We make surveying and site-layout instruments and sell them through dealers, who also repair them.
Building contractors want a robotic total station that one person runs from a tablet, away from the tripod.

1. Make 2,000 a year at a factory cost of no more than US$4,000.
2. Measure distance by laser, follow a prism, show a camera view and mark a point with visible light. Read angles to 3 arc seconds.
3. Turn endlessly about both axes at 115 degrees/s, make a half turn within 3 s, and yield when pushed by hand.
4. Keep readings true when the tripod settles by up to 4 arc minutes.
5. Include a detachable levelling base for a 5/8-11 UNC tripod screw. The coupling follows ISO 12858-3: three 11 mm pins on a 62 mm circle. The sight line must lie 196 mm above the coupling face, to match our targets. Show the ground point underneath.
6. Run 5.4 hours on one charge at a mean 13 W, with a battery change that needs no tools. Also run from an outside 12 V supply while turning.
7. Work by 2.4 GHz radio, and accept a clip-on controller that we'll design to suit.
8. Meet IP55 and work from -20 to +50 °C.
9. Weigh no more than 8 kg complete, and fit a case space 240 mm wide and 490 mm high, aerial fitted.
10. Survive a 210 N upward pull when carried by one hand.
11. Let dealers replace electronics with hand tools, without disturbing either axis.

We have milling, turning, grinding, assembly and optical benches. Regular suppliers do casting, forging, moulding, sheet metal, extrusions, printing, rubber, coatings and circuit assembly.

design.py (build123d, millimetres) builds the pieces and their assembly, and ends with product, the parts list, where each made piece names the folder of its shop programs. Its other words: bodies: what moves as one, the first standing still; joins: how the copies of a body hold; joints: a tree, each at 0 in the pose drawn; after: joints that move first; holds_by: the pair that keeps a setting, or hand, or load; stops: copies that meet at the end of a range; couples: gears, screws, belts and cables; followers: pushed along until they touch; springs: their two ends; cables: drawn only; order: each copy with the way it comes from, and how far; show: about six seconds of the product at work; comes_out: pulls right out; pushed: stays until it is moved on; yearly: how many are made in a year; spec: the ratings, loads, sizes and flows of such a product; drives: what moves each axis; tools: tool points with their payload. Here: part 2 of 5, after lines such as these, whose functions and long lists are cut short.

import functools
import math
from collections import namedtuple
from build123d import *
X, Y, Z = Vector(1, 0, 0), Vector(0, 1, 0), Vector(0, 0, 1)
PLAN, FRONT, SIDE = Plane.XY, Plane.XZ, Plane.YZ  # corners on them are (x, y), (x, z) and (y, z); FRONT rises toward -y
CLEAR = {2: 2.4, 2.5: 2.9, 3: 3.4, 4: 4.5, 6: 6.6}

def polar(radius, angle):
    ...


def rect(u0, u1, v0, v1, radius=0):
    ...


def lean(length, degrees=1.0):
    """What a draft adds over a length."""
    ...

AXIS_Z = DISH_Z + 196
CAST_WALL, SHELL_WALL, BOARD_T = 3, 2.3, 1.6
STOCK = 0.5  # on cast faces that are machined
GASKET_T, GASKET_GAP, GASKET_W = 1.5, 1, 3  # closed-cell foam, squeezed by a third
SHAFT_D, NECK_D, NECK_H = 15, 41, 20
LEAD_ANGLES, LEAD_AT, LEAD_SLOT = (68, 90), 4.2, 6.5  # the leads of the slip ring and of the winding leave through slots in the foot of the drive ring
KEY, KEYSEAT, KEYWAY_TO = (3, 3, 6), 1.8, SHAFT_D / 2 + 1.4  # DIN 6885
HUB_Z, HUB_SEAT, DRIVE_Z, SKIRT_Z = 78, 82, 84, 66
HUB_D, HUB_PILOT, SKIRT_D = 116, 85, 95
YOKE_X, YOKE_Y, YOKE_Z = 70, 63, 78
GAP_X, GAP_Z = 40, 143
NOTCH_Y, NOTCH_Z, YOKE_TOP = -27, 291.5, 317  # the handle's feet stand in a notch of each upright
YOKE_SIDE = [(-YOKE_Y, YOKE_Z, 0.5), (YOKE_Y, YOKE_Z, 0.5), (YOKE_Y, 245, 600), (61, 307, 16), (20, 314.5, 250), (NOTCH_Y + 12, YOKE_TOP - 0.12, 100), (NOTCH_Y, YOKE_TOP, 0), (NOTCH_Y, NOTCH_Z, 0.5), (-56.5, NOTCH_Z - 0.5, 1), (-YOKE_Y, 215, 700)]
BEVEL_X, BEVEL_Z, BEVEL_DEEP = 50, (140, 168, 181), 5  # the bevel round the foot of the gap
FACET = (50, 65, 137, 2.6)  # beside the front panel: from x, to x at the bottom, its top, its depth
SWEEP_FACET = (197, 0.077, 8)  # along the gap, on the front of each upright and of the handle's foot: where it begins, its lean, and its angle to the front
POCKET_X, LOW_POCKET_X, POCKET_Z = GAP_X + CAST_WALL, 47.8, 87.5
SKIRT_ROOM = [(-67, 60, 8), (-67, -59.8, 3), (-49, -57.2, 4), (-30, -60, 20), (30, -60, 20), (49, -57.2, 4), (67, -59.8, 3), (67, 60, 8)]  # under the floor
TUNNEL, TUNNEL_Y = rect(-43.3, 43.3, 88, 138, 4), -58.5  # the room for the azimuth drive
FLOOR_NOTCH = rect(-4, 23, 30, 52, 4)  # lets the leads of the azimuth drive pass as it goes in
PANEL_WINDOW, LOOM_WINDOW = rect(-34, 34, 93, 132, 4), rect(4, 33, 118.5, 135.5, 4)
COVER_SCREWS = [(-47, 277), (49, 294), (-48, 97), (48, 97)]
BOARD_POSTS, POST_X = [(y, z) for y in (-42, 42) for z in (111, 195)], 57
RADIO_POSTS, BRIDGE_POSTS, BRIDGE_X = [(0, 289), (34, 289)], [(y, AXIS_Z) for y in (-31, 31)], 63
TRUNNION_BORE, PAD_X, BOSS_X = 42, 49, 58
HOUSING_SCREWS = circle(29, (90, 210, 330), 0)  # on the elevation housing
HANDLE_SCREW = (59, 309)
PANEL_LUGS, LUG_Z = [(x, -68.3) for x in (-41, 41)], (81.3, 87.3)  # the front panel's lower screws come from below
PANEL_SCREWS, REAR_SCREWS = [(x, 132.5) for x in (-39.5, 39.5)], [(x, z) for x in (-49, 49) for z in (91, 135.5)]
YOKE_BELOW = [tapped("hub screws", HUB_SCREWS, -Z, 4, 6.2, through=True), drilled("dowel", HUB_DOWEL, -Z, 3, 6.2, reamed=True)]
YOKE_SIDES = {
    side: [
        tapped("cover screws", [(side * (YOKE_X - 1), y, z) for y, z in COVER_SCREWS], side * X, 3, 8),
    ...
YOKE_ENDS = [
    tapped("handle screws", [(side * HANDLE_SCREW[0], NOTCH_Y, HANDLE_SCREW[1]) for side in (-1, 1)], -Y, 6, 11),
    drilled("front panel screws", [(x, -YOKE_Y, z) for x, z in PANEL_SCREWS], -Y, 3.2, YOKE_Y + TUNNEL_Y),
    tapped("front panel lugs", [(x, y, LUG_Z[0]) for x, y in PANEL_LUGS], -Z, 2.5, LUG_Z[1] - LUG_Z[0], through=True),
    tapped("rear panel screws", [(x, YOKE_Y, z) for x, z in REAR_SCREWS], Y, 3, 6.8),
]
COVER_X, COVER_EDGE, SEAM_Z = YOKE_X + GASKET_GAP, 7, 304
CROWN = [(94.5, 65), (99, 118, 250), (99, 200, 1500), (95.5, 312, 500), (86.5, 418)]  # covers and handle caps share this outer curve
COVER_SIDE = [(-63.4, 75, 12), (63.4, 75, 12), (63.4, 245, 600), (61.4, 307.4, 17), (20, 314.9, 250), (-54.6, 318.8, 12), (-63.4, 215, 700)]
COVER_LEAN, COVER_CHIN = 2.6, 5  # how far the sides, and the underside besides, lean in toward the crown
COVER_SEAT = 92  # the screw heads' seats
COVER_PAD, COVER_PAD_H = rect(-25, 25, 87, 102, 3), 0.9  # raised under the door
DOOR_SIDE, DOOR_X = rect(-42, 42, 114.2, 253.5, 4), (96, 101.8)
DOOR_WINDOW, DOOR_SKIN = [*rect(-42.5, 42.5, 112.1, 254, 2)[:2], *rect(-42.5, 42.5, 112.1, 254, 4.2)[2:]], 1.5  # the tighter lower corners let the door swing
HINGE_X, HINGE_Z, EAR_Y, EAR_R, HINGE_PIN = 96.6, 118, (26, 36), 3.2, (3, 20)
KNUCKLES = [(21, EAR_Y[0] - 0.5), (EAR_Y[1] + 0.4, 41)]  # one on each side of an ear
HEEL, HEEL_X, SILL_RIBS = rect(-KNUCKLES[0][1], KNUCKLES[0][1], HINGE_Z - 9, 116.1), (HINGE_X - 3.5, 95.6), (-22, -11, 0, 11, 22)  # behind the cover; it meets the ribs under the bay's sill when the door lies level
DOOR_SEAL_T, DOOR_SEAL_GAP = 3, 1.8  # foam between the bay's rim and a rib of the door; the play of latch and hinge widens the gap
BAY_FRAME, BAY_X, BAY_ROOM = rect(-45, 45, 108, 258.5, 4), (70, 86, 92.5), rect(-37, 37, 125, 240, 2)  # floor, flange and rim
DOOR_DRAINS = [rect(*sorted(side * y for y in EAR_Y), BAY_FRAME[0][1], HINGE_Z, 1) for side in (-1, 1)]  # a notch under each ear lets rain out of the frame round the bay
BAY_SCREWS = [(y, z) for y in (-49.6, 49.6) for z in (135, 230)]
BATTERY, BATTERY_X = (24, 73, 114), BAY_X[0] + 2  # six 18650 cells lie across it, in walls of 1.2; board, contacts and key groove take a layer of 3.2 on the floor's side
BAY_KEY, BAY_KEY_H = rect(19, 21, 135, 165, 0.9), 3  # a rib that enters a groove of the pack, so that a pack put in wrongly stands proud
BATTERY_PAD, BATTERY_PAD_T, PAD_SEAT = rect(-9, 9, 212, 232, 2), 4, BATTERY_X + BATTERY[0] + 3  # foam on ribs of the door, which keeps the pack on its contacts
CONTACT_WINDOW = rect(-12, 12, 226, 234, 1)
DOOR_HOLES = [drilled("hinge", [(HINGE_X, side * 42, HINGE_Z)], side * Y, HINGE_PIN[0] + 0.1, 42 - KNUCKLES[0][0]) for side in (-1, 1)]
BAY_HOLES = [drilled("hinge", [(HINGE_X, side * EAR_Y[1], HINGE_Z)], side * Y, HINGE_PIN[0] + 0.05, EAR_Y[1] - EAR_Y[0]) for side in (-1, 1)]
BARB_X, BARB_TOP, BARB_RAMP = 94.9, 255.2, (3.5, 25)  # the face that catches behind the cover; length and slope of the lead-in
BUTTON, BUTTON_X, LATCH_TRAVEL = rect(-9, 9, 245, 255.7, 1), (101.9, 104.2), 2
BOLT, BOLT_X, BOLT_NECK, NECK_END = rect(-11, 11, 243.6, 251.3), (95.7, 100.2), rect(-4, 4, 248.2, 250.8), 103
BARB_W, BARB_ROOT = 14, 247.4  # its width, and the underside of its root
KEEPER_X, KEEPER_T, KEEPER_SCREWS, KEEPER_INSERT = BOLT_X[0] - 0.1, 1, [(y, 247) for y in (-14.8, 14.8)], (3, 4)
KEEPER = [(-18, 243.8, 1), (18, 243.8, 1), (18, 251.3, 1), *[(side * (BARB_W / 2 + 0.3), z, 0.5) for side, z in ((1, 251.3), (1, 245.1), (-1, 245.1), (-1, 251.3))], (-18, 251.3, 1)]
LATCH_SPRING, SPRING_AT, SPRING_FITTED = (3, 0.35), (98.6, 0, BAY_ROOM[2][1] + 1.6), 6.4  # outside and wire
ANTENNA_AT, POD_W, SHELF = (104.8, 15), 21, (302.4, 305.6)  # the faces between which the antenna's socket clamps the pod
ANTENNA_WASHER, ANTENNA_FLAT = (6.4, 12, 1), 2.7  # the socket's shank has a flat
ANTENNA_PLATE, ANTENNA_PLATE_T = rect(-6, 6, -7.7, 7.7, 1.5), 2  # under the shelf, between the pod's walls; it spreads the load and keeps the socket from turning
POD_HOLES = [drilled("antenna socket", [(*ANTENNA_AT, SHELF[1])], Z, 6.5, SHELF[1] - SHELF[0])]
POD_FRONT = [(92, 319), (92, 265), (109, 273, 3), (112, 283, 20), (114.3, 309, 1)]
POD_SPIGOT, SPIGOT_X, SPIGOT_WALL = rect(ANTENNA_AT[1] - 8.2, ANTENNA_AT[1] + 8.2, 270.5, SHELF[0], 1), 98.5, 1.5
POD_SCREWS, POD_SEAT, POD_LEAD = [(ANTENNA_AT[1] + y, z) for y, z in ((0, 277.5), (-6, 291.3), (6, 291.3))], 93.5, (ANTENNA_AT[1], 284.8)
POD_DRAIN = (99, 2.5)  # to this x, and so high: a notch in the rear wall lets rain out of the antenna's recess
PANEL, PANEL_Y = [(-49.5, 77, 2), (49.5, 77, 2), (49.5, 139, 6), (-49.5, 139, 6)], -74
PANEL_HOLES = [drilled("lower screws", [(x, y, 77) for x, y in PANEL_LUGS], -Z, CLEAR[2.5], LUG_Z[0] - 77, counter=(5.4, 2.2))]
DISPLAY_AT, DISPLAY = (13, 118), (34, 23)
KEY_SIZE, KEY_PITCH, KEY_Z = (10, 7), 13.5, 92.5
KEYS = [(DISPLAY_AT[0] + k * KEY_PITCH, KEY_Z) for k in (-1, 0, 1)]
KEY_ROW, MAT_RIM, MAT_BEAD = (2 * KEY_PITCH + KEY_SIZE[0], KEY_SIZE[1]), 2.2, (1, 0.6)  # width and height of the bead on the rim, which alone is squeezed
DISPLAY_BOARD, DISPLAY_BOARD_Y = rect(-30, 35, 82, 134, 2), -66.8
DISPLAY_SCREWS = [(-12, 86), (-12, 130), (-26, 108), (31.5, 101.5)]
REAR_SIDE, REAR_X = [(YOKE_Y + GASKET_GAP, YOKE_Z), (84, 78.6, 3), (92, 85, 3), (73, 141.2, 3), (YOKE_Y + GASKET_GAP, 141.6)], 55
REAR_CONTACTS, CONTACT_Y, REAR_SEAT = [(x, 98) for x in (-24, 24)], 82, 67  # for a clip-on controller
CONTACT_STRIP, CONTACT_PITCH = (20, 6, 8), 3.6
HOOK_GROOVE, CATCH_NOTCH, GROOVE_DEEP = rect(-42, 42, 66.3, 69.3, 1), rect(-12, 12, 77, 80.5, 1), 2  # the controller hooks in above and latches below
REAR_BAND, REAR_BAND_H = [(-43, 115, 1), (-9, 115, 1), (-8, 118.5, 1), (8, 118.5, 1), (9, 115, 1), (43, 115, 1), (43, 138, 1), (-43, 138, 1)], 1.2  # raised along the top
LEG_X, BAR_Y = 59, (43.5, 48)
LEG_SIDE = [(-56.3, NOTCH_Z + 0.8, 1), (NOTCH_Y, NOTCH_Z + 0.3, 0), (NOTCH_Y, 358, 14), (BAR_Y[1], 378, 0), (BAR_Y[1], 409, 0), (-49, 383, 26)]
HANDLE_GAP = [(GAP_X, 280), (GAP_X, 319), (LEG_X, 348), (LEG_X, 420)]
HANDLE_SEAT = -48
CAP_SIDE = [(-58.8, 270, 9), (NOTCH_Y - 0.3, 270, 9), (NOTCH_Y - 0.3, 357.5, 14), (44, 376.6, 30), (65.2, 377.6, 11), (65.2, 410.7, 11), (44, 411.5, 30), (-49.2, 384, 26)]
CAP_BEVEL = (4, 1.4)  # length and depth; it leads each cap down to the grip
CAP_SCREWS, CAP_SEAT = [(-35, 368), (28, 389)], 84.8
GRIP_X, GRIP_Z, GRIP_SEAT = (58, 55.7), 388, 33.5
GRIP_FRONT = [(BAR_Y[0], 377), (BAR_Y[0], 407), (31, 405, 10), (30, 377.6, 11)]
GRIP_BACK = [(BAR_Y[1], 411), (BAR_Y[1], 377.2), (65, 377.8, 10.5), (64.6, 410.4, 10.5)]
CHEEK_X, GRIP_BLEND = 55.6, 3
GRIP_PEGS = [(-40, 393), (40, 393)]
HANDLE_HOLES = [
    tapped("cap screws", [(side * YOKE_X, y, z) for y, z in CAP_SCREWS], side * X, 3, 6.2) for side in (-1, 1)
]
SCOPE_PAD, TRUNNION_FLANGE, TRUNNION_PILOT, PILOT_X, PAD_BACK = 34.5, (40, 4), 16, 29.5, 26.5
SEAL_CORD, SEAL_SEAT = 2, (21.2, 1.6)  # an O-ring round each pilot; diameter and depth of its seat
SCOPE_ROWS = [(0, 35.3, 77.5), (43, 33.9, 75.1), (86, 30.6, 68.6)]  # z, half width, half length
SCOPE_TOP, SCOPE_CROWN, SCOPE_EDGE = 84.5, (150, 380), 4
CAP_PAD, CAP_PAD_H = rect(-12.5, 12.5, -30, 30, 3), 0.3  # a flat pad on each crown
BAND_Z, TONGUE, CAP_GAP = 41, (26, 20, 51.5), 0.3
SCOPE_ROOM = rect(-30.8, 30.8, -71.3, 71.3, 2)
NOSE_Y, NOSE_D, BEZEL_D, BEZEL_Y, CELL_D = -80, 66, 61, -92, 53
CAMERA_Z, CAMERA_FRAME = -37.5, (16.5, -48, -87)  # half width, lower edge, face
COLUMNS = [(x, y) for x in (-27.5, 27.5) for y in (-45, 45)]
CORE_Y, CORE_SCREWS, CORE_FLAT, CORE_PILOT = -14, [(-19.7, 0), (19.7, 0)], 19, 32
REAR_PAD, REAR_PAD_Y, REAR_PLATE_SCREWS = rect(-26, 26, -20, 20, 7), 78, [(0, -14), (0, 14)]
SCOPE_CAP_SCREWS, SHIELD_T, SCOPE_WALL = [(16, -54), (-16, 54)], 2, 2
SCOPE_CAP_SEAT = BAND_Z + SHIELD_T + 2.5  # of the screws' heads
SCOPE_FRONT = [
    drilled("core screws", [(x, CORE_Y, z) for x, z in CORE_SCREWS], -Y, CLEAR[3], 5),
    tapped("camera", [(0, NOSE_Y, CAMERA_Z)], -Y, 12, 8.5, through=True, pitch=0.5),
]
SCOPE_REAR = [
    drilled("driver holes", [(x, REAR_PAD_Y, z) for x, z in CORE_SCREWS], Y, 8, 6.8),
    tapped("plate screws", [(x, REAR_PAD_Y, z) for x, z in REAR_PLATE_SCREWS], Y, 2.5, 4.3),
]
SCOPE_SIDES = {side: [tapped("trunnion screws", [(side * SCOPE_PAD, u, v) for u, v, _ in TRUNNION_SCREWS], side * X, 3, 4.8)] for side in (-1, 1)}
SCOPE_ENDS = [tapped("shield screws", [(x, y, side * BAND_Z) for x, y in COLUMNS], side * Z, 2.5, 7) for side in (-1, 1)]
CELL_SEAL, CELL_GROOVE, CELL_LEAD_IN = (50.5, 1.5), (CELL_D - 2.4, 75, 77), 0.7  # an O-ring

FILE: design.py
# The mouths of the sockets at each board's edge: x, y, and the way that they face
PLUGS = {
    "power": {"battery": (0, 46, 90), "capsule": (28, 46, 90), "radio": (-28, 46, 90), "contacts": (15, -46, 270), "slip ring": (-3.5, -46, 270), "main": (-26, -46, 270)},
    "main": {"elevation": (19, 46, 90), "display": (-5, -46, 270), "azimuth": (8.7, -46, 270), "power": (26, -46, 270)},
    "servo": {name: (*polar(41.6, angle), angle) for name, angle in (("tilt", 66), ("winding", LEAD_ANGLES[1]), ("bus", 112))},
    "tilt": {"servo": (24, -2.6, 0)},
    "distance": {"bus": (-11, 38, 90), "pointer": (0, 38, 90), "focus": (11, 38, 90), "module": (4.5, -38, 270)},
    "video": {"capsule": (-9, 38, 90), "bus": (11, 38, 90), "camera": (-7, -38, 270), "tracker": (7, -38, 270)},
}
DISPLAY_PLUG = (-21, 122)


# ---- Sketches and features that many pieces use
def corners(points):
    """For each corner (u, v) or (u, v, radius): the corner itself, or the start, middle and end of its arc."""
    out = []
    for k, p in enumerate(points):
        here, radius = Vector(*p[:2]), p[2] if len(p) > 2 else 0
        back, on = ((Vector(*q[:2]) - here).normalized() for q in (points[k - 1], points[(k + 1) % len(points)]))
        half = math.radians(back.get_angle(on)) / 2
        run = radius / math.tan(half)
        out.append((here + back * run, here + (back + on).normalized() * (radius / math.sin(half) - radius), here + on * run) if radius else (here,))
    return out


def face(points, plane=PLAN):
    """A sketch of lines and tangent arcs."""
    edges, marks = [], corners(points)
    for mark, following in zip(marks, marks[1:] + marks[:1]):
        if len(mark) == 3:
            edges.append(Edge.make_three_point_arc(*mark))
        edges.append(Edge.make_line(mark[-1], following[0]))
    return plane.from_local_coords(Face(Wire(edges)))


def inset(points, by):
    """The same outline, drawn further in."""
    flat = [Vector(*p[:2]) for p in points]
    sense = math.copysign(1, sum(a.cross(b).Z for a, b in zip(flat, flat[1:] + flat[:1])))
    out = []
    for k, p in enumerate(points):
        before, after = (flat[k] - flat[k - 1]).normalized(), (flat[(k + 1) % len(flat)] - flat[k]).normalized()
        moved = flat[k] + Z.cross(before + after) * (sense * by / (1 + before.dot(after)))
        radius = p[2] if len(p) > 2 else 0
        out.append((moved.X, moved.Y, radius and max(radius - by * math.copysign(1, sense * before.cross(after).Z), 0.4)))
    return out


def tower(points, levels, plane=PLAN):
    """A drafted body: the outline at each level (height, inset)."""
    return Solid.make_loft([face(inset(points, by), plane.offset(height)).outer_wire() for height, by in levels], ruled=True)


def prism(points, start, end, plane=PLAN):
    return Solid.extrude(face(points, plane.offset(start)), plane.z_dir * (end - start))


def post(tip, out, d, length, draft=1.0):
    """A round boss or core pin, d across at its tip, that reaches back from there and grows by its draft."""
    plane = Plane(Vector(tip), z_dir=-out)
    return Solid.make_cone(d / 2, d / 2 + lean(length, draft), length, plane) if draft else Solid.make_cylinder(d / 2, length, plane)


def facing(point, out):
    return Plane(Vector(point), z_dir=out).location


def hole_tools(sets):
    """What the drills, taps and reamers take away."""
    tools = []
    for h in sets:
        r, core = h.d / 2, (h.d - h.pitch - 0.2 * h.reamed) / 2
        mouth = [(h.sink / 2, 1), (h.sink / 2, 0), (r, r - h.sink / 2)] if h.sink else [(h.counter[0] / 2, 1), (h.counter[0] / 2, -h.counter[1]), (r, -h.counter[1])] if h.counter else [(r, 1)]
        if h.through:
            end = [(r, -h.depth - 0.3), (0, -h.depth - 0.3)]
        else:
            floor = -h.depth - 2 * h.pitch - 0.6 * h.reamed
            end = [(r, -h.depth), *([(core, -h.depth), (core, floor)] if core < r else []), (0, floor - core * math.tan(math.radians(20)))]
        tool = Solid.revolve(face([(0, 1), *mouth, *end], FRONT), 360, Axis.Z)
        tools += [facing(point, h.out) * tool for point in h.points]
    return tools


def contour(steps, chamfer, inside=False, rounds=(0, 0), open_ends=(True, True)):
    """The (r, z) corners of a row of steps, with each edge broken that a tool from either end can reach."""
    sign = -1 if inside else 1
    sizes = [[d / 2 for d in (s[0] if isinstance(s[0], tuple) else (s[0], s[0]))] for s in steps]
    points = []
    for k, ((r0, r1), (_, z0, z1)) in enumerate(zip(sizes, steps)):
        for r, z, way, others, end in ((r0, z0, 1, sizes[:k], 0), (r1, z1, -1, sizes[k + 1 :], 1)):
            proud = min((sign * (r - other) for pair in others for other in pair), default=9 * open_ends[end])
            if not others and rounds[end]:
                points.append((r, z, rounds[end]))
            elif r0 == r1 and proud > chamfer + 0.1:
                points += [(r - sign * chamfer, z), (r, z + way * chamfer)][::way]
            elif not points or points[-1][:2] != (r, z):
                points.append((r, z))
    return points


def contours(piece):
    """Outside and inside contour of a turned piece, each from its lower end."""
    low, high = piece.out[0][1], piece.out[-1][2]
    outside = contour(piece.out, piece.chamfer, rounds=piece.rounds)
    if not piece.bore:
        return outside, []
    return outside, contour(piece.bore, piece.chamfer, True, open_ends=(piece.bore[0][1] <= low, piece.bore[-1][2] >= high))


def half_section(piece):
    outside, inside = contours(piece)
    low, high = outside[0][1], outside[-1][1]
    top = [] if inside and inside[-1][1] >= high else [(0, high), *([(0, inside[-1][1])] if inside else [])]
    bottom = [] if inside and inside[0][1] <= low else [*([(0, inside[0][1])] if inside else []), (0, low)]
    return face([*outside, *top, *inside[::-1], *bottom], FRONT)


def turned(piece, holes=()):
    with BuildPart() as part:
        revolve(half_section(piece), Axis.Z)
        if holes:
            add(hole_tools(holes), mode=Mode.SUBTRACT)
    return part.part


def tube(inside, outside, start, end):
    """The sketch that revolves to a plain ring."""
    return face(rect(inside / 2, outside / 2, start, end), FRONT)


def plate(outline, thickness, holes=(), cutouts=()):
    """A flat piece with round holes (x, y, d) and shaped cut-outs."""
    with BuildPart() as part:
        extrude(face(outline), thickness, dir=Z)
        for x, y, d in holes:
            with Locations((x, y, thickness)):
                Hole(d / 2)
        for cutout in cutouts:
            extrude(face(cutout), thickness, dir=Z, mode=Mode.SUBTRACT)
    return part.part


def keyseat(height):
    """The seat of the rotor's key in a drive shaft, on +x."""
    return prism(rect(-KEY[0] / 2, KEY[0] / 2, height - 0.05, height + KEY[2] + 0.05, KEY[0] / 2 - 0.01), SHAFT_D / 2 - KEYSEAT, SHAFT_D, SIDE)


# ---- Yoke
def gap_bevel(side, back=0.0):
    """The bevel round the foot of the gap, at the front (side -1) or the rear; back moves it into the wall."""
    low, high, tip = BEVEL_Z
    run, rise = BEVEL_X - GAP_X, GAP_Z - low if side < 0 else 0
    floor = GAP_Z + 0.2 * (side > 0)
    sketches = []
    for share in (-0.2, 1.1):
        x, z = BEVEL_X - run * share + back, floor - rise * (1 - share) - back
        half = [(x, z), (x, high + back), (x - 2 * run, high + back + 2 * (tip - high))]
        sketches.append(face([*half, *[(-u, v) for u, v in half[::-1]]], FRONT.offset(-side * (YOKE_Y - BEVEL_DEEP * share - back))).outer_wire())
    return Solid.make_loft(sketches, ruled=True)


def facet(side, back=0.0):
    """The wedge that is scooped out beside the front panel; back moves it into the wall."""
    inner, outer, top, deep = FACET
    inner, front = inner - 3 * back, back - YOKE_Y
    rows = [[(side * inner, -YOKE_Y - 1), (side * inner, front + deep * share), (side * (inner + (outer - inner) * (share + (1 + back) / deep)), -YOKE_Y - 1)] for share in (-0.1, 1.1)]
    return Solid.make_loft([face(row, PLAN.offset(top - (top - YOKE_Z) * share)).outer_wire() for row, share in zip(rows, (-0.1, 1.1))], ruled=True)


def sweep_facet(side):
    """The wedge that a slanted plane takes off the bowed front edge beside the telescope."""
    start, slope, angle = SWEEP_FACET
    rows = []
    for z in (start - 12, 335):
        y = slope * (z - start) - YOKE_Y + 0.1
        rows.append(face([(side * (GAP_X - 2), y + lean(2, angle)), (side * (GAP_X + 14), y - lean(14, angle)), (side * (GAP_X - 2), y - lean(14, angle))], PLAN.offset(z)).outer_wire())
    return Solid.make_loft(rows, ruled=True)


@functools.cache
def yoke_pocket(side):
    """The room in one upright, less the bosses that stand in it, as on the right side."""
    walls = inset(YOKE_SIDE, CAST_WALL)
    walls = [(y, POCKET_Z, 3) for y, _, _ in walls[:2]] + [(y, z, max(r, 2)) for y, z, r in walls[2:]]
    deep = YOKE_X - POCKET_X
    with BuildPart() as pocket:
        add(tower(walls, [(YOKE_X + 1, 0), (POCKET_X, lean(deep + 1))], SIDE))
        fillet(pocket.faces().sort_by(Axis.X)[0].edges(), 1)
        add(tower(rect(-70, 70, 70, GAP_Z + 2), [(LOW_POCKET_X, 0), (GAP_X, -lean(8, 20))], SIDE), mode=Mode.SUBTRACT)
        add([*(gap_bevel(end, 2.4) for end in (-1, 1)), facet(1, 2.8)], mode=Mode.SUBTRACT)
        for y, z in COVER_SCREWS:
            add(post((YOKE_X + 1, y, z), X, 9.5, deep + 2), mode=Mode.SUBTRACT)
            web = rect(min(y, y * 1.3), max(y, y * 1.3), z - 1.5, z + 1.5)
            add(tower(web, [(YOKE_X - 2, 0), (GAP_X, -lean(28))], SIDE), mode=Mode.SUBTRACT)
        for y, z in BOARD_POSTS + RADIO_POSTS * (side > 0):
            add(post((POST_X, y, z), X, 6, POST_X - GAP_X, 1.5), mode=Mode.SUBTRACT)
        add(tower(rect(NOTCH_Y - 2, NOTCH_Y + 16, HANDLE_SCREW[1] - 5, 330, 2), [(HANDLE_SCREW[0] + 5.5, 0), (GAP_X, -lean(24))], SIDE), mode=Mode.SUBTRACT)
        for z in {z for _, z in REAR_SCREWS}:
            add(tower(rect(YOKE_Y - 9.5, YOKE_Y + 2, z - 5 * (z < 100) - 3.5, z + 3.5, 2), [(53, 0), (GAP_X, -lean(13))], SIDE), mode=Mode.SUBTRACT)
        add(post(((BOSS_X if side > 0 else PAD_X + STOCK), 0, AXIS_Z), X, 51, 17), mode=Mode.SUBTRACT)
        if side > 0:
            add([post((BRIDGE_X, y, z), X, 6, BRIDGE_X - GAP_X, 1.5) for y, z in BRIDGE_POSTS], mode=Mode.SUBTRACT)
            add(tower(rect(-31, 31, AXIS_Z - 1.5, AXIS_Z + 1.5), [(BOSS_X - 2, 0), (GAP_X, -lean(14))], SIDE), mode=Mode.SUBTRACT)
        else:
            add([post((PAD_X + STOCK, u, AXIS_Z - v), X, 8.5, 10) for u, v, _ in HOUSING_SCREWS], mode=Mode.SUBTRACT)
        add(tower(rect(-70, 70, 201.5, 204.5), [(PAD_X + 2, 0), (GAP_X, -lean(11))], SIDE), mode=Mode.SUBTRACT)
    return pocket.part


def yoke_cores(side):
    """The holes that the side cores leave: loom window, trunnion bore, and the pilots of the cover's bosses."""
    cores = [
        tower(LOOM_WINDOW, [(LOW_POCKET_X + 1, 0), (GAP_X, lean(9, 2))], SIDE),
        post((GAP_X - 2, 0, AXIS_Z), -X, TRUNNION_BORE - 1.6, 20),
        *[post((YOKE_X - 1, y, z), -X, 7, 2, 10) for y, z in COVER_SCREWS],
    ]
    return cores if side > 0 else [core.mirror(SIDE) for core in cores]


def handle_boss_cores(side):
    """They lighten the boss of a handle screw from the front: a pocket, and the pilot of the thread."""
    x, z = HANDLE_SCREW
    pocket = rect(*sorted((side * (POCKET_X + 0.5), side * (x - 6.5))), z - 2, z + 4.5, 1.5)
    return [tower(pocket, [(-NOTCH_Y + 1, 0), (-NOTCH_Y - 13, lean(14, 3))], FRONT), post((side * x, NOTCH_Y + 12.5, z), Y, 3.6, 13, 2)]


def yoke_tunnel():
    return tower(TUNNEL, [(-TUNNEL_Y, 0), (-YOKE_Y - 1, -lean(122.5, 0.55))], FRONT)


def floor_cores():
    """The room under the floor, and the hole for the hub with its notch."""
    return [tower(SKIRT_ROOM, [(YOKE_Z - 1, 0), (HUB_SEAT - STOCK, lean(4.5, 4))]), post((0, 0, 90), Z, HUB_PILOT - 1.4, 10, 2), tower(FLOOR_NOTCH, [(80, -lean(10, 2)), (90, 0)])]


@functools.cache
def yoke_casting():
    with BuildPart() as yoke:
        extrude(face(YOKE_SIDE, SIDE), YOKE_X, both=True)
        slot = rect(-GAP_X, GAP_X, GAP_Z, 330, 3)
        add(tower(slot, [(YOKE_Y + 1, 0), (-NOTCH_Y, lean(37, 0.55)), (-YOKE_Y - 1, lean(37 - 91, 0.55))], FRONT), mode=Mode.SUBTRACT)
        add([gap_bevel(end) for end in (-1, 1)], mode=Mode.SUBTRACT)
        for side in (-1, 1):
            add([facet(side), sweep_facet(side), *handle_boss_cores(side)], mode=Mode.SUBTRACT)
            add(yoke_pocket(side) if side > 0 else yoke_pocket(side).mirror(SIDE), mode=Mode.SUBTRACT)
            add(yoke_cores(side), mode=Mode.SUBTRACT)
        add(yoke_tunnel(), mode=Mode.SUBTRACT)
        add(tower(PANEL_WINDOW, [(-TUNNEL_Y - 1, 0), (YOKE_Y + 1, -lean(6.5, 2))], FRONT), mode=Mode.SUBTRACT)
        add(floor_cores(), mode=Mode.SUBTRACT)
        add([tower(rect(x - 4, x + 4, *LUG_Z, 1), [(YOKE_Y - 1, 0), (3 - y, lean(9.3))], FRONT) for x, y in PANEL_LUGS])
    return yoke.part


def make_yoke():
    with BuildPart() as yoke:
        add(yoke_casting())
        add([post((0, 0, HUB_SEAT), Z, HUB_D + 1, 5, 0), post((0, 0, 88.5), Z, HUB_PILOT, 8, 0)], mode=Mode.SUBTRACT)
        add([post((-PAD_X, 0, AXIS_Z), X, 70, 2, 0), post((BOSS_X + 1, 0, AXIS_Z), X, TRUNNION_BORE, 2 * BOSS_X, 0)], mode=Mode.SUBTRACT)
        add(hole_tools(YOKE_BELOW + YOKE_SIDES[-1] + YOKE_SIDES[1] + YOKE_ENDS), mode=Mode.SUBTRACT)
    return yoke.part


# ---- Side covers and handle caps, drawn on the right side
@functools.cache
def crowned(outline, wall, chin=0):
    """The body of a cover or cap: sides that lean in, the crown, and a round edge between them. With wall, the room inside."""
    top = [(y, z + chin * (z < 100), r) for y, z, r in inset(outline, wall + COVER_LEAN)]
    with BuildPart() as body:
        loft([face(inset(outline, wall), SIDE.offset(COVER_X - bool(wall))), face(top, SIDE.offset(102))], ruled=True)
        extrude(face([(x - wall, *rest) for x, *rest in CROWN] + [(60, CROWN[-1][1]), (60, CROWN[0][1])], FRONT), 80, both=True, mode=Mode.INTERSECT)
        fillet([edge for edge in body.edges() if edge.bounding_box().min.X > 80], COVER_EDGE - wall)
    return body.part


def cover_notch(wall, low):
    return tower(rect(-90, NOTCH_Y + wall, low, 340, 0.5 + wall), [(COVER_X - 2, 0), (104, -lean(35, 0.6))], SIDE)


def screw_well(y, z, seat, foot):
    """A boss from the foot up to the shell with a well for the screw's head, and the holes in it."""
    boss = [post((foot, y, z), -X, 6.8, seat - foot, 0.6), post((seat - 2, y, z), -X, 10.2, 14)]
    return boss, [post((seat, y, z), -X, 6.4, 14, 1.5), post((seat + 0.5, y, z), X, 3.3, seat - foot + 1, 0.55)]


@functools.cache
def cover_shell():
    outline = tuple(COVER_SIDE)
    skin, room = crowned(outline, 0, COVER_CHIN), crowned(outline, SHELL_WALL, COVER_CHIN)
    with BuildPart() as hollow:
        add(room)
        add(cover_notch(SHELL_WALL + 0.3, SEAM_Z - SHELL_WALL - 0.3), mode=Mode.SUBTRACT)
        ribs = [rect(-70, NOTCH_Y + 1, NOTCH_Z - 2.6, NOTCH_Z - 1), rect(NOTCH_Y + 0.9, NOTCH_Y + 2.5, NOTCH_Z - 2.6, SEAM_Z)]
        add([tower(rib, [(COVER_X, 0), (COVER_X + 30, -lean(30, 0.55))], SIDE) for rib in ribs], mode=Mode.SUBTRACT)
        add(tower(rect(-70, 70, 60, 79.5), [(COVER_X, 0), (COVER_X + 30, -lean(30))], SIDE), mode=Mode.SUBTRACT)
    with BuildPart() as cover:
        add(skin)
        add(cover_notch(0, SEAM_Z), mode=Mode.SUBTRACT)
        add(hollow.part, mode=Mode.SUBTRACT)
        for y, z in COVER_SCREWS:
            boss, holes = screw_well(y, z, COVER_SEAT, YOKE_X - 1)
            add([boss[0], boss[1] & under_crown(1)])
            add(holes, mode=Mode.SUBTRACT)
    return cover.part


def under_crown(depth):
    return prism([(x - depth, *rest) for x, *rest in CROWN] + [(60, CROWN[-1][1]), (60, CROWN[0][1])], -80, 80, FRONT)


def make_left_cover():
    with BuildPart() as cover:
        add(cover_shell())
        with BuildSketch(SIDE.offset(94)) as mark:  # the cross that marks the tilting axis
            with Locations((0, AXIS_Z)):
                Rectangle(12, 1.2)
                Rectangle(1.2, 12)
        add(extrude(mark.sketch, 8, mode=Mode.PRIVATE) - under_crown(0.4), mode=Mode.SUBTRACT)
        mirror(about=SIDE, mode=Mode.REPLACE)
    return cover.part


def door_window():
    """The opening for the door, and the drains in its lower edge."""
    return [tower(outline, [(93, 0), (102, -lean(9))], SIDE) for outline in (DOOR_WINDOW, *DOOR_DRAINS)]


def pod_spigot():
    """A rib that fits the inside of the pod, with a pad for each of its bosses."""
    with BuildPart() as room:
        add(tower(inset(POD_SPIGOT, SPIGOT_WALL), [(SPIGOT_X, 0), (POD_SEAT, lean(5))], SIDE))
        add([post((SPIGOT_X, y, z), X, 5.5, SPIGOT_X - POD_SEAT) for y, z in POD_SCREWS], mode=Mode.SUBTRACT)
    with BuildPart() as spigot:
        add(tower(POD_SPIGOT, [(SPIGOT_X, 0), (POD_SEAT, -lean(5, 1.5))], SIDE))
        add([room.part, under_crown(1)], mode=Mode.SUBTRACT)
    return spigot.part


def make_right_cover():
    with BuildPart() as cover:
        add(cover_shell())
        frame = tower(inset(BAY_FRAME, -1.5), [(BAY_X[1], 0), (102, -lean(16, 0.6))], SIDE).fuse(*[post((BAY_X[1], y, z), -X, 6.4, 16, 0.6) for y, z in BAY_SCREWS])
        add((frame - tower(BAY_FRAME, [(BAY_X[1] - 1, 0), (103, lean(18, 0.6))], SIDE)) & under_crown(1))
        add([post((BAY_X[1] + 10, y, z), X, 2.3, 11, 0.5) for y, z in BAY_SCREWS], mode=Mode.SUBTRACT)
        add([post((POD_SEAT, y, z), -X, 5.5, 6) & under_crown(1) for y, z in POD_SCREWS])
        add(pod_spigot())
        add((tower(COVER_PAD, [(92, -lean(8, 10)), (102, lean(2, 10))], SIDE) & under_crown(-COVER_PAD_H)) - under_crown(1.5))
        add(door_window(), mode=Mode.SUBTRACT)
        add([post((101, y, z), X, 2.5, 9, 0) for y, z in POD_SCREWS] + [post((101, *POD_LEAD), X, 5, 8, 0)], mode=Mode.SUBTRACT)
    return cover.part

@functools.cache
def handle_cap():
    outline = tuple(CAP_SIDE)
    with BuildPart() as hollow:
        add(crowned(outline, SHELL_WALL))
        add(tower(rect(-90, 0, 250, SEAM_Z + 0.5 + SHELL_WALL), [(COVER_X - 2, 0), (104, -lean(35, 0.6))], SIDE), mode=Mode.SUBTRACT)
    with BuildPart() as tongue:  # reaches in round the end of the leg, up to the grip
        add(tower(CAP_SIDE, [(COVER_X, 0), (GRIP_X[1] + 0.8 + CAP_BEVEL[0], lean(10, 0.6)), (GRIP_X[1] + 0.8, CAP_BEVEL[1])], SIDE))
        add(tower(inset(CAP_SIDE, SHELL_WALL + 0.08), [(COVER_X, 0), (GRIP_X[1], -lean(15, 0.6))], SIDE), mode=Mode.SUBTRACT)
        add(tower(rect(BAR_Y[1] + 0.3, 80, 360, 420), [(COVER_X, 0), (GRIP_X[1], lean(15, 0.6))], SIDE), mode=Mode.INTERSECT)
    with BuildPart() as cap:
        add(crowned(outline, 0))
        add(tower(rect(-90, 0, 250, SEAM_Z + 0.5), [(COVER_X - 2, 0), (104, -lean(35, 0.6))], SIDE), mode=Mode.SUBTRACT)
        add(hollow.part, mode=Mode.SUBTRACT)
        add(tongue.part)
        for y, z in CAP_SCREWS:
            boss, holes = screw_well(y, z, CAP_SEAT, YOKE_X)
            add([boss[0], boss[1] & under_crown(1.2)])
            add(holes, mode=Mode.SUBTRACT)
    return cap.part


def make_right_handle_cap():
    with BuildPart() as cap:
        add(handle_cap())
    return cap.part


def make_left_handle_cap():
    with BuildPart() as cap:
        add(handle_cap())
        mirror(about=SIDE, mode=Mode.REPLACE)
    return cap.part


# ---- Handle
def handle_gap(grown=0.0):
    outline = inset(HANDLE_GAP + [(-x, z) for x, z in HANDLE_GAP[::-1]], -grown)
    return tower(outline, [(60, -0.1), (-BAR_Y[0] - 10 * bool(grown), lean(103.5, 0.55) - 0.1)], FRONT)


@functools.cache
def leg_pocket():
    walls = inset([(y, z, r or 4) for y, z, r in LEG_SIDE], 3)
    walls = [(walls[0][0] + 2, 317.5, 2), (walls[1][0], 317.5, 2), *walls[2:]]
    with BuildPart() as pocket:
        add(tower(walls, [(YOKE_X + 1, 0), (GAP_X + 2, lean(29))], SIDE))
        add(handle_gap(3.2), mode=Mode.SUBTRACT)
        add([post((YOKE_X, y, z), X, 7, 14, 1.5) for y, z in CAP_SCREWS], mode=Mode.SUBTRACT)
    return pocket.part


def foot_hollow(side):
    hollow = [(side * x, z, 1.5) for x, z in ((43.5, 295.5), (66.8, 295.5), (66.8, 302), (52, 302), (52, 314.5), (43.5, 314.5))]
    return tower(hollow, [(-NOTCH_Y - 1, 0), (-HANDLE_SEAT - 2, lean(20, 1.5))], FRONT)


def handle_pins(side):
    """The cored screw hole of one foot, and the room for the screw's head."""
    x, z = side * HANDLE_SCREW[0], HANDLE_SCREW[1]
    return [post((x, HANDLE_SEAT, z), Y, 12.6, 10, 2), post((x, NOTCH_Y + 1, z), Y, 6.5, 23, 1)]


@functools.cache
def handle_casting():
    with BuildPart() as frame:
        extrude(face(LEG_SIDE, SIDE), YOKE_X, both=True)
        add(handle_gap(), mode=Mode.SUBTRACT)
        for side in (-1, 1):
            add(leg_pocket() if side > 0 else leg_pocket().mirror(SIDE), mode=Mode.SUBTRACT)
            add([foot_hollow(side), sweep_facet(side), *handle_pins(side)], mode=Mode.SUBTRACT)
        add([post((x, BAR_Y[1] + 1, z), Y, 4.1, 7, 2) for x, z in GRIP_PEGS + [(0, GRIP_Z)]], mode=Mode.SUBTRACT)
    return frame.part


def make_handle_frame():
    with BuildPart() as frame:
        add(handle_casting())
        add(hole_tools(HANDLE_HOLES), mode=Mode.SUBTRACT)
    return frame.part


def grip_body(outline, half, wall=0.0):
    """One half of the grip, or with wall the room in it."""
    y, out = outline[0][0], math.copysign(1, outline[2][0] - outline[0][0])
    section = inset(outline, wall)
    section = [(y - out * bool(wall), z) for _, z, _ in section[:2]] + section[2:]
    plan = [(side * (half - wall - lean(run)), y + out * run) for side, run in ((-1, -2), (1, -2), (1, 32), (-1, 32))]
    return prism(section, -70, 70, SIDE) & prism(plan, 360, 420)


def make_grip_front():
    with BuildPart() as grip:
        add(grip_body(GRIP_FRONT, GRIP_X[0]))
        ear = [(BAR_Y[0], 377.2), (BAR_Y[0], 405), (14, 395, 3), (12, 377.8, 3)]  # the cheeks along the legs
        cheeks = grip_body(ear, GRIP_X[0] - 0.1)
        add(cheeks - prism([(-CHEEK_X, 46), (CHEEK_X, 46), (CHEEK_X + 0.5, 10), (-CHEEK_X - 0.5, 10)], 360, 420))
        for side in (-1, 1):  # the grip blends into each cheek
            rows = [(CHEEK_X + 0.6 - GRIP_BLEND + run, GRIP_BLEND - 0.1 - left) for left, run in (polar(GRIP_BLEND, angle) for angle in (0, 25, 50, 75))]
            add(Solid.make_loft([face(inset(GRIP_FRONT, -rise), SIDE.offset(side * x)).outer_wire() for x, rise in rows]) & cheeks)
        add(grip_body(GRIP_FRONT, GRIP_X[0], SHELL_WALL), mode=Mode.SUBTRACT)
        add([post((0, BAR_Y[0], GRIP_Z), Y, 6.4, 8), post((0, GRIP_SEAT + 2, GRIP_Z), Y, 10.4, 3.6)])
        add([post((0, GRIP_SEAT, GRIP_Z), Y, 6.4, 5, 2), post((0, BAR_Y[0] + 1, GRIP_Z), Y, 3.2, 12, 0.6)], mode=Mode.SUBTRACT)
        add([post((x, BAR_Y[0] + 2, z), Y, 3.9, 13.5, 0.6) for x, z in GRIP_PEGS])
    return grip.part


def make_grip_back():
    with BuildPart() as grip:
        add(grip_body(GRIP_BACK, GRIP_X[1]))
        add(grip_body(GRIP_BACK, GRIP_X[1], SHELL_WALL), mode=Mode.SUBTRACT)
        add([post((0, BAR_Y[1], GRIP_Z), -Y, 6.4, 15.2, 0.6), *[post((x, BAR_Y[1] - 2, z), -Y, 3.9, 17.3, 0.6) for x, z in GRIP_PEGS]])
        add(post((0, 61.5, GRIP_Z), Y, 2.25, 14, 0.5), mode=Mode.SUBTRACT)
    return grip.part


# ---- Battery bay, door and antenna pod
def ear_cores():
    """They hollow the ears of the hinge from behind."""
    spans = [sorted(side * y for y in EAR_Y) for side in (-1, 1)]
    return [tower(inset(rect(*span, HINGE_Z - EAR_R, HINGE_Z + EAR_R, 2.5), 1.9), [(BAY_X[1] - 2, 0), (HINGE_X - 3.5, lean(9, 0.6))], SIDE) for span in spans]


def make_battery_bay():
    floor, flange, rim = BAY_X
    with BuildPart() as bay:
        add(tower(inset(BAY_ROOM, -2), [(floor, 0), (flange - 2, -lean(14, 0.6)), (flange, -lean(14, 0.6)), (rim, 0)], SIDE))
        add(prism(inset(BAY_FRAME, -1.5), flange - 2, flange, SIDE))
        add([post((flange, y, z), X, 8, 2, 0) for y, z in BAY_SCREWS])
        for side in (-1, 1):
            span = sorted(side * y for y in EAR_Y)
            add(tower(rect(*span, HINGE_Z - EAR_R, HINGE_Z + EAR_R), [(flange - 1, -lean(13, 0.55)), (HINGE_X, 0)], SIDE))
            add([tower(rect(y, y + 1.2, HINGE_Z, BAY_ROOM[0][1] - 0.9), [(flange - 1, -lean(8, 0.6)), (rim - 1, 0)], SIDE) for y in (span[0] + 1.5, span[1] - 2.7)])
            add(post((HINGE_X, side * EAR_Y[1], HINGE_Z), side * Y, 2 * EAR_R - 0.1, EAR_Y[1] - EAR_Y[0], 0) & prism(rect(-50, 50, 110, 130), HINGE_X, 110, SIDE))
        add([tower(rect(y - 1, y + 1, HINGE_Z + HINGE_X - HEEL_X[0] + 0.07, BAY_ROOM[0][1] - 1), [(flange - 1, -lean(8, 0.6)), (rim, 0)], SIDE) for y in SILL_RIBS])
        add(tower(BAY_ROOM, [(BATTERY_X, 0), (rim + 0.1, -lean(21.5, 0.6))], SIDE), mode=Mode.SUBTRACT)
        add(tower(BAY_KEY, [(BATTERY_X, 0), (BATTERY_X + BAY_KEY_H, lean(BAY_KEY_H, 2))], SIDE))
        add(prism(CONTACT_WINDOW, floor - 1, floor + 3, SIDE), mode=Mode.SUBTRACT)
        add([post((flange + 1, y, z), X, 3.2, 4, 0) for y, z in BAY_SCREWS], mode=Mode.SUBTRACT)
        add([*ear_cores(), *hole_tools(BAY_HOLES)], mode=Mode.SUBTRACT)
    return bay.part


def door_notches():
    """They clear the ears of the bay."""
    inner, outer = DOOR_X
    spans = [sorted((side * KNUCKLES[0][1], side * KNUCKLES[1][0])) for side in (-1, 1)]
    return [tower(rect(*span, 110, HINGE_Z + EAR_R + 0.5), [(HEEL_X[0] - 1, -lean(8, 0.6)), (outer - DOOR_SKIN, 0)], SIDE) for span in spans]


def door_hinge():
    """The heel, with the knuckles and ribs that tie it to the door."""
    back, skin = HEEL_X[0], DOOR_X[1] - DOOR_SKIN
    spans = [sorted((side * near, side * far)) for side in (-1, 1) for near, far in KNUCKLES] + [(y - 0.75, y + 0.75) for y in SILL_RIBS[1:-1]]
    with BuildPart() as hinge:
        add(prism(HEEL, *HEEL_X, SIDE))
        add(prism(rect(HEEL[0][0], HEEL[1][0], DOOR_SIDE[0][1], HEEL[2][1]), back, DOOR_X[0] + 1, SIDE))
        add([tower(rect(*span, DOOR_SIDE[0][1] + 0.5, BAY_ROOM[0][1] - 1), [(back, 0), (skin + 0.2, -lean(7, 0.6))], SIDE) for span in spans])
        add(prism([(back - 1, HINGE_Z), (HINGE_X, HINGE_Z + 4.5), (HINGE_X + 0.5, BAY_ROOM[0][1]), (back - 1, BAY_ROOM[0][1])], -50, 50, FRONT), mode=Mode.SUBTRACT)
    return hinge.part


def door_moulding():
    inner, outer = DOOR_X
    skin, lip = outer - DOOR_SKIN, BAY_X[2] + DOOR_SEAL_GAP
    with BuildPart() as door:
        add(tower(DOOR_SIDE, [(inner, 0), (outer, lean(outer - inner))], SIDE))
        fillet(door.faces().sort_by(Axis.X)[-1].edges(), 2.2)
        add(tower(inset(DOOR_SIDE, 1.9), [(inner - 1, 0), (skin, lean(5))], SIDE), mode=Mode.SUBTRACT)
        add(tower(inset(BAY_ROOM, -1.6), [(lip, 0.07), (skin + 0.5, 0)], SIDE) - tower(inset(BAY_ROOM, -0.4), [(lip, -0.07), (skin + 0.5, 0)], SIDE))  # presses the seal
        add(door_hinge())
        for y in (-29, -20, -11, 11, 20, 29):  # ribs that stiffen the door and stop the pack in a knock
            add(tower(rect(y - 0.5, y + 0.5, BAY_ROOM[0][1] + 1, 232), [(BATTERY_X + BATTERY[0] + 0.3, 0), (skin + 0.5, -lean(4.5))], SIDE))
        add([tower(rect(y - 0.5, y + 0.5, BATTERY_PAD[0][1], BATTERY_PAD[2][1]), [(PAD_SEAT, 0), (skin + 0.5, -lean(4))], SIDE) for y in (-7.5, -2.5, 2.5, 7.5)])
        for side in (-1, 1):  # the guides of the bolt
            add(tower(rect(*sorted((side * (BOLT[1][0] + 0.3), side * (BOLT[1][0] + 1.3))), SPRING_AT[2] - 0.5, 252.5), [(inner, 0), (skin + 0.2, -lean(4.5, 0.6))], SIDE))
        add([post((KEEPER_X, y, z), -X, 6, skin + 0.2 - KEEPER_X, 0.6) for y, z in KEEPER_SCREWS])
        add([post((KEEPER_X + KEEPER_INSERT[1] + 0.5, y, z), X, KEEPER_INSERT[0], 6, 0) for y, z in KEEPER_SCREWS], mode=Mode.SUBTRACT)
        slot = rect(BOLT_NECK[0][0] - 0.25, BOLT_NECK[1][0] + 0.25, BOLT_NECK[0][1] - LATCH_TRAVEL - 0.05, BOLT_NECK[2][1] + 0.05)  # its ends stop the bolt
        add([prism(slot, inner, outer + 1, SIDE), *door_notches()], mode=Mode.SUBTRACT)
    return door.part


def make_battery_door():
    with BuildPart() as door:
        add(door_moulding())
        add(hole_tools(DOOR_HOLES), mode=Mode.SUBTRACT)
    return door.part


def make_door_bolt():
    """It slides behind the door on a spring, and its barb catches behind the cover."""
    (back, front), top = BOLT_X, BOLT[2][1]
    with BuildPart() as bolt:
        add(tower(BOLT, [(back, 0), (front, lean(4.2, 0.6))], SIDE))
        add(prism(BOLT_NECK, front, NECK_END, SIDE))
        add(tower(rect(-1.8, 1.8, 240, SPRING_AT[2] + SPRING_FITTED), [(back + 1.2, 0), (front, -lean(3.4, 0.6))], SIDE), mode=Mode.SUBTRACT)
        tip, (run, slope) = BARB_X - 0.4, BARB_RAMP
        barb = [(back, BARB_ROOT), (back, top), (BARB_X, top, 0.6), (BARB_X, BARB_TOP), (tip, BARB_TOP), (tip - run, BARB_TOP - lean(run, slope)), (tip - run, top - 1), (tip - 1, BARB_ROOT + 0.2)]
        add(prism(barb, -BARB_W / 2, BARB_W / 2, FRONT) & tower(rect(-BARB_W / 2, BARB_W / 2, 240, 260), [(back, 0), (tip - run - 1, lean(run + 2))], SIDE))
    return bolt.part


def make_bolt_keeper():
    return plate(KEEPER, KEEPER_T, [(y, z, CLEAR[2]) for y, z in KEEPER_SCREWS])


def make_latch_button():
    back, front = BUTTON_X
    with BuildPart() as button:
        add(tower(BUTTON, [(back, 0), (front, lean(front - back, 3))], SIDE))
        fillet(button.faces().sort_by(Axis.X)[-1].edges(), 0.6)
        add(prism(inset(BOLT_NECK, -0.05), back, NECK_END, SIDE), mode=Mode.SUBTRACT)
    return button.part


def pod_body(wall=0.0):
    y, half = ANTENNA_AT[1], POD_W / 2 - wall
    with BuildPart() as body:
        extrude(face(inset(POD_FRONT, wall), FRONT.offset(-y)), 20, both=True)
        extrude(face([(91, y - half), (116, y - half + lean(25, 1.5)), (116, y + half - lean(25, 1.5)), (91, y + half)], PLAN.offset(260)), 70, mode=Mode.INTERSECT)
    return body.part


def antenna_recess():
    x, y = ANTENNA_AT
    return tower(rect(y - 8, y + 8, SHELF[1] - lean(x + 6 - 92, 0.55), 330), [(92, 0), (x + 7, lean(20, 0.55))], SIDE)


def pod_drain():
    (end, high), y = POD_DRAIN, ANTENNA_AT[1]
    floor = lambda x: SHELF[1] - lean(ANTENNA_AT[0] + 6 - x, 0.55)
    return prism([(92, floor(92)), (end, floor(end)), (end, SHELF[1] + high), (92, SHELF[1] + high + lean(end - 92, 3))], -y, -y - POD_W, FRONT)


def pod_moulding():
    y, end = ANTENNA_AT[1], ANTENNA_AT[0] + ANTENNA_PLATE[1][0]
    with BuildPart() as pod:
        add(pod_body())
        fillet([e for e in pod.edges() if abs(e.center().Y - y) > 8 and e.center().X > 96 and e.center().Z < 300], 2.5)
        add(pod_body(2) & prism([(90, 260), (120, 260), *[(x, SHELF[0] + lean(end - x, 0.55)) for x in (120, 90)]], -40, 10, FRONT), mode=Mode.SUBTRACT)
        add([antenna_recess(), pod_drain()], mode=Mode.SUBTRACT)
        add([post((SPIGOT_X, u, z), -X, 5.5, 16, 0.6) & pod_body(1) for u, z in POD_SCREWS])
        add([post((108, u, z), X, 1.65, 14, 0.5) for u, z in POD_SCREWS], mode=Mode.SUBTRACT)
        add(under_crown(0), mode=Mode.SUBTRACT)
    return pod.part


def make_antenna_pod():
    with BuildPart() as pod:
        add(pod_moulding())
        add(hole_tools(POD_HOLES), mode=Mode.SUBTRACT)
    return pod.part


def flatted(d, flat, start, end):
    """A round shank with one flat, on +x."""
    return post((0, 0, end), Z, d, end - start, 0) & prism(rect(-d, flat, -d, d), start, end)


def make_antenna_plate():
    with BuildPart() as backing:
        extrude(face(ANTENNA_PLATE), ANTENNA_PLATE_T, dir=Z)
        add(flatted(6.55, ANTENNA_FLAT + 0.1, 0, ANTENNA_PLATE_T), mode=Mode.SUBTRACT)
    return backing.part


# ---- Front and rear panels
def around(centre, size, more=0.0, radius=1.0):
    return rect(centre[0] - size[0] / 2 - more, centre[0] + size[0] / 2 + more, centre[1] - size[1] / 2 - more, centre[1] + size[1] / 2 + more, radius + more)


def make_front_panel():
    rim, front = YOKE_Y + GASKET_GAP, -PANEL_Y
    with BuildPart() as panel:
        add(tower(PANEL, [(rim, 0), (front, lean(10, 1.5))], FRONT))
        fillet(panel.faces().sort_by(Axis.Y)[0].edges(), 1.5)
        add(tower(inset(PANEL, SHELL_WALL), [(rim - 1, 0), (front - SHELL_WALL, lean(9, 1.5))], FRONT), mode=Mode.SUBTRACT)
        add([tower(rect(x - 3.5, x + 3.5, 78.5, LUG_Z[0]), [(rim, 0), (front - 2, -lean(8))], FRONT) for x, _ in PANEL_LUGS])
        seat, ends = around(KEYS[1], KEY_ROW, MAT_RIM, 0.5), (front - SHELL_WALL - 3, front - SHELL_WALL + 0.1)  # a rib locates the key mat
        add(tower(seat, list(zip(ends, (-1.15, -1.25))), FRONT) - tower(seat, list(zip(ends, (-0.15, -0.05))), FRONT))
        add([post((x, -YOKE_Y, z), Y, 6.2, 9.5, 0.6) for x, z in PANEL_SCREWS] + [post((x, DISPLAY_BOARD_Y, z), Y, 4.8, 5.5, 0.6) for x, z in DISPLAY_SCREWS])
        add([post((x, PANEL_Y + 1.5, z), -Y, 2.3, 10, 0.5) for x, z in PANEL_SCREWS] + [post((x, PANEL_Y + 1.5, z), -Y, 1.75, 6, 0.5) for x, z in DISPLAY_SCREWS], mode=Mode.SUBTRACT)
        loft([face(around(DISPLAY_AT, DISPLAY, 0.1), FRONT.offset(front - 0.4)), face(around(DISPLAY_AT, (DISPLAY[0] + 10, DISPLAY[1] + 5), 0.1), FRONT.offset(front + 0.01))], ruled=True, mode=Mode.SUBTRACT)
        add([prism(around(DISPLAY_AT, DISPLAY, 0.1), front - 1.4, front, FRONT), prism(around(DISPLAY_AT, DISPLAY, -1.5, 2), front - 3, front, FRONT)], mode=Mode.SUBTRACT)
        add([prism(around(key, KEY_SIZE, 0.3, 1.5), front - 3, front + 1, FRONT) for key in KEYS], mode=Mode.SUBTRACT)
        add(hole_tools(PANEL_HOLES), mode=Mode.SUBTRACT)
    return panel.part


def make_display_window():
    return plate(around((0, 0), DISPLAY), 1)


def make_key_mat():
    """Three keys on one sheet, whose rim is trapped between the panel and the board; its back lies on z = 0."""
    deep, rim = DISPLAY_BOARD_Y - PANEL_Y - SHELL_WALL, around((0, 0), KEY_ROW, MAT_RIM, 0.5)
    with BuildPart() as mat:
        extrude(face(rim), deep + MAT_BEAD[1])
        extrude(face(inset(rim, MAT_BEAD[0]), PLAN.offset(deep)), MAT_BEAD[1], mode=Mode.SUBTRACT)
        for k in (-1, 0, 1):
            add(tower(around((k * KEY_PITCH, 0), KEY_SIZE, 0, 1.5), [(deep, 0), (deep + SHELL_WALL + 0.8, 0.1), (deep + SHELL_WALL + 1.2, 0.5)]))
            add(tower(around((k * KEY_PITCH, 0), KEY_SIZE, 1, 0.5), [(0, 0), (deep - 0.4, 0.1)]), mode=Mode.SUBTRACT)
            add(post((k * KEY_PITCH, 0, 2.2), -Z, 3.5, deep - 2.3, 3))
    return mat.part


def rear_body(wall=0.0):
    rim = REAR_SIDE[0][0]
    side = [(rim - bool(wall) if y < rim + wall + 0.5 else y, z, r) for y, z, r in inset(REAR_SIDE, wall)]
    half = REAR_X - wall
    return prism(side, -60, 60, SIDE) & tower(rect(-half, half, 60, 160), [(2 - rim, 0), (-96, lean(34, 1.5))], FRONT)


def contact_windows():
    return [tower(around(at, CONTACT_STRIP[:2], 0.05), [(-80, 0), (-95, -lean(15, 0.6))], FRONT) for at in REAR_CONTACTS]


def controller_grooves():
    """The groove in the top for the controller's hook, and the notch in the bottom for its latch."""
    top, bottom = REAR_SIDE[3][1], REAR_SIDE[1][1]
    return [tower(HOOK_GROOVE, [(top - GROOVE_DEEP, 0), (top + 2, -lean(4, 2))]), tower(CATCH_NOTCH, [(bottom + GROOVE_DEEP, 0), (bottom - 2, -lean(4, 2))])]


def make_rear_panel():
    with BuildPart() as panel:
        add(rear_body())
        fillet([e for e in panel.edges() if abs(e.center().X) > 50 and e.center().Y > REAR_SIDE[0][0] + 1], 2.5)
        slope = [(y + more, z) for more, ends in ((REAR_BAND_H, REAR_SIDE[2:4]), (-1.5, REAR_SIDE[3:1:-1])) for y, z, _ in ends]
        add(prism(slope, -REAR_X, REAR_X, SIDE) & tower(REAR_BAND, [(-70, -lean(10, 3)), (-90, lean(10, 3))], FRONT))
        add([tower(around(at, CONTACT_STRIP[:2], 2), [(-CONTACT_Y, -lean(8, 3)), (-CONTACT_Y - CONTACT_STRIP[2], 0)], FRONT) for at in REAR_CONTACTS])
        add(rear_body(SHELL_WALL), mode=Mode.SUBTRACT)
        for groove, low, high in ((HOOK_GROOVE, 137.2, 140.5), (CATCH_NOTCH, 79.5, 82.6)):  # they keep the wall whole behind the grooves
            add(tower(rect(groove[0][0] - 2, groove[1][0] + 2, low, high), [(-YOKE_Y - GASKET_GAP, 0), (-92, -lean(28, 0.6))], FRONT) & rear_body(1))
        add(controller_grooves(), mode=Mode.SUBTRACT)
        for x, z in REAR_SCREWS:
            boss = rect(*sorted((x - math.copysign(4.8, x), 1.2 * x)), z - 4.8, z + (4.8 if z < 100 else 12), 4)
            add(tower(boss, [(-YOKE_Y - GASKET_GAP, 0), (-96, -lean(32, 0.6))], FRONT) & rear_body(1))
            add(post((x, YOKE_Y, z), -Y, 6, GASKET_GAP + 0.5, 2))  # passes the gasket, and stands on the yoke
            add([post((x, REAR_SEAT, z), -Y, 6, 30, 0.6), post((x, REAR_SEAT + 1, z), Y, CLEAR[3], 6, 0.55)], mode=Mode.SUBTRACT)
        add(contact_windows(), mode=Mode.SUBTRACT)
    return panel.part


# ---- Telescope shell
@functools.cache
def scope_skin(wall=0.0):
    """The upper half of the telescope; with wall, the room inside."""
    across = SCOPE_CROWN[0] - wall
    centre = SCOPE_TOP - SCOPE_CROWN[1]
    with BuildPart() as dome:
        with BuildSketch(FRONT):
            with BuildLine():
                rise = SCOPE_TOP - wall - across + math.sqrt(across**2 - 40**2)
                ThreePointArc((-40, rise), (0, SCOPE_TOP - wall), (40, rise))
                Polyline((40, rise), (40, -30), (-40, -30), (-40, rise))
            make_face()
        revolve(axis=Axis((0, 0, centre), X), revolution_arc=40)
    with BuildPart() as skin:
        loft([face(rect(wall - w, w - wall, wall - l, l - wall, SCOPE_EDGE - wall), PLAN.offset(z)) for z, w, l in SCOPE_ROWS])
        add(dome.part.rotate(Axis((0, 0, centre), X), -20), mode=Mode.INTERSECT)
        fillet([edge for edge in skin.edges() if edge.bounding_box().min.Z > 60], 3 - wall)
    return skin.part


def scope_band(more=0.0):
    """The silver band with its tongues, as seen from the front."""
    root, tip, top = TONGUE
    half = [(45, BAND_Z), (root, BAND_Z, 2.5), (tip, top, 3.5)]
    return inset([(45, -1), *half, *[(-x, *rest) for x, *rest in half[::-1]], (-45, -1)], -more)


@functools.cache
def scope_casting():
    with BuildPart() as half:
        add(scope_skin())
        extrude(face(scope_band(), FRONT), 90, both=True, mode=Mode.INTERSECT)
        add(tower(SCOPE_ROOM, [(0, 0), (60, -lean(60, 0.55))]), mode=Mode.SUBTRACT)
        add([post((x, y, BAND_Z), Z, 6.4, BAND_Z, 0.6) for x, y in COLUMNS])
        for side in (-1, 1):
            add([tower(rect(*sorted((side * 27.5, side * 32)), y - 2, y + 2), [(0, -lean(40, 0.6)), (BAND_Z - 1, 0)]) for y in (-45, 45)])
            add(tower(rect(*sorted((side * PAD_BACK, side * 33)), -15, 15, 1.5), [(0, 0), (15, lean(15))]))
            add(tower(rect(*sorted((side * (CORE_PILOT / 2 - 1.5), side * 30)), CORE_Y - STOCK, CORE_Y + 5, 1), [(0, 0), (6.5, 0.06)]))
    nose = [(-18.5, 0), (-18.5, CAMERA_FRAME[1] - 2, 2.5), (18.5, CAMERA_FRAME[1] - 2, 2.5), (18.5, 0)]
    with BuildPart() as housing:
        add([half.part, half.part.mirror(PLAN)])
        add([post((0, NOSE_Y, 0), -Y, NOSE_D - 2.5, 6.5, 12), tower(nose, [(-NOSE_Y, 0.7), (73.5, -0.5)], FRONT)])
        add(tower(REAR_PAD, [(-REAR_PAD_Y, 0), (-74, -0.7)], FRONT))
        add(scope_cores(), mode=Mode.SUBTRACT)
    return housing.part


def scope_cores():
    return [post((0, -70, 0), Y, CELL_D - 1.2, 12), post((0, -70, CAMERA_Z), Y, 10.5, 12)]


def make_telescope_housing():
    with BuildPart() as housing:
        add(scope_casting())
        add([post((0, -69, 0), Y, CELL_D, 13, 0), post((0, CORE_Y, 0), Y, 48, 2, 0), post((0, CORE_Y + 6, 0), Y, CORE_PILOT, 8, 0)], mode=Mode.SUBTRACT)
        add(post((0, NOSE_Y + CELL_LEAD_IN, 0), Y, CELL_D, 1, 45), mode=Mode.SUBTRACT)
        for side in (-1, 1):
            add([post((side * SCOPE_PAD, 0, 0), -side * X, TRUNNION_FLANGE[0] + 1, 2, 0), post((side * (PAD_BACK - 1), 0, 0), -side * X, TRUNNION_PILOT, 11, 0)], mode=Mode.SUBTRACT)
            add(post((side * (SCOPE_PAD - SEAL_SEAT[1]), 0, 0), -side * X, SEAL_SEAT[0], 2, 0), mode=Mode.SUBTRACT)
        add(hole_tools(SCOPE_FRONT + SCOPE_REAR + SCOPE_SIDES[-1] + SCOPE_SIDES[1] + SCOPE_ENDS), mode=Mode.SUBTRACT)
    return housing.part


def make_telescope_cap():
    foot = BAND_Z + SHIELD_T
    with BuildPart() as cap:
        add(scope_skin())
        barrel = post((20, 0, SCOPE_TOP - SCOPE_CROWN[1]), X, 2 * (SCOPE_CROWN[1] + CAP_PAD_H), 40, 0)
        add(tower(CAP_PAD, [(SCOPE_TOP - 4, -lean(4, 10)), (SCOPE_TOP + 1, lean(1, 10))]) & barrel)
        add(scope_skin(SCOPE_WALL), mode=Mode.SUBTRACT)
        extrude(face(scope_band(CAP_GAP), FRONT), 90, both=True, mode=Mode.SUBTRACT)
        add([post((x, y, foot), -Z, 9.2, 45, 0.6) & scope_skin(1) for x, y in SCOPE_CAP_SCREWS])
        for x, y in SCOPE_CAP_SCREWS:
            add([post((x, y, SCOPE_CAP_SEAT), -Z, 6, 45, 0.6), post((x, y, foot + 3), Z, CLEAR[3], 4, 0)], mode=Mode.SUBTRACT)
    return cap.part


def make_cap_seal():
    """A bead of silicone in the joint between the housing and a cap."""
    with BuildPart() as seal:
        add(scope_skin(0.3))
        add(scope_skin(SCOPE_WALL), mode=Mode.SUBTRACT)
        extrude(face(scope_band(CAP_GAP), FRONT), 90, both=True, mode=Mode.INTERSECT)
        extrude(face(scope_band(), FRONT), 90, both=True, mode=Mode.SUBTRACT)
    return seal.part


def make_camera_frame():
    half, low, front = CAMERA_FRAME
    outline = [(-half, -20), (-half, low, 2), (half, low, 2), (half, -20)]
    with BuildPart() as frame:
        add(tower(outline, [(-NOSE_Y, 0), (-front, lean(7, 2))], FRONT))
        add(tower(inset(outline, 2.6), [(-front - 3, 0.3), (-front + 1, 0)], FRONT), mode=Mode.SUBTRACT)
        add(post((0, front + 1.6, CAMERA_Z), -Y, 13, 2, 3))
        add([post((0, front + 2.7, CAMERA_Z), Y, 11.1, 3, 0), post((0, NOSE_Y + 1, CAMERA_Z), Y, 9, 6, 1)], mode=Mode.SUBTRACT)
        add(post((0, NOSE_Y + 1, 0), Y, BEZEL_D + 0.4, 10), mode=Mode.SUBTRACT)
    return frame.part


# ---- Gaskets, flat on z = 0
def make_cover_gasket():
    return plate(inset(YOKE_SIDE, 0.2), GASKET_T, cutouts=[inset(YOKE_SIDE, 0.3 + GASKET_W)])


def make_front_gasket():
    return plate(inset(PANEL, 0.2), GASKET_T, cutouts=[inset(PANEL, 0.25 + GASKET_W)])


def make_rear_gasket():
    outline = rect(0.3 - REAR_X, REAR_X - 0.3, YOKE_Z + 0.3, 141.3, 1)
    return plate(outline, GASKET_T, [(x, z, 6.1) for x, z in REAR_SCREWS], [rect(-42.5, 42.5, 87, 138, 4)])


def make_door_seal():
    return plate(inset(BAY_ROOM, -0.25 - GASKET_W - 0.1), DOOR_SEAL_T, cutouts=[inset(BAY_ROOM, -0.25)])


def make_battery_pad():
    return plate(BATTERY_PAD, BATTERY_PAD_T)
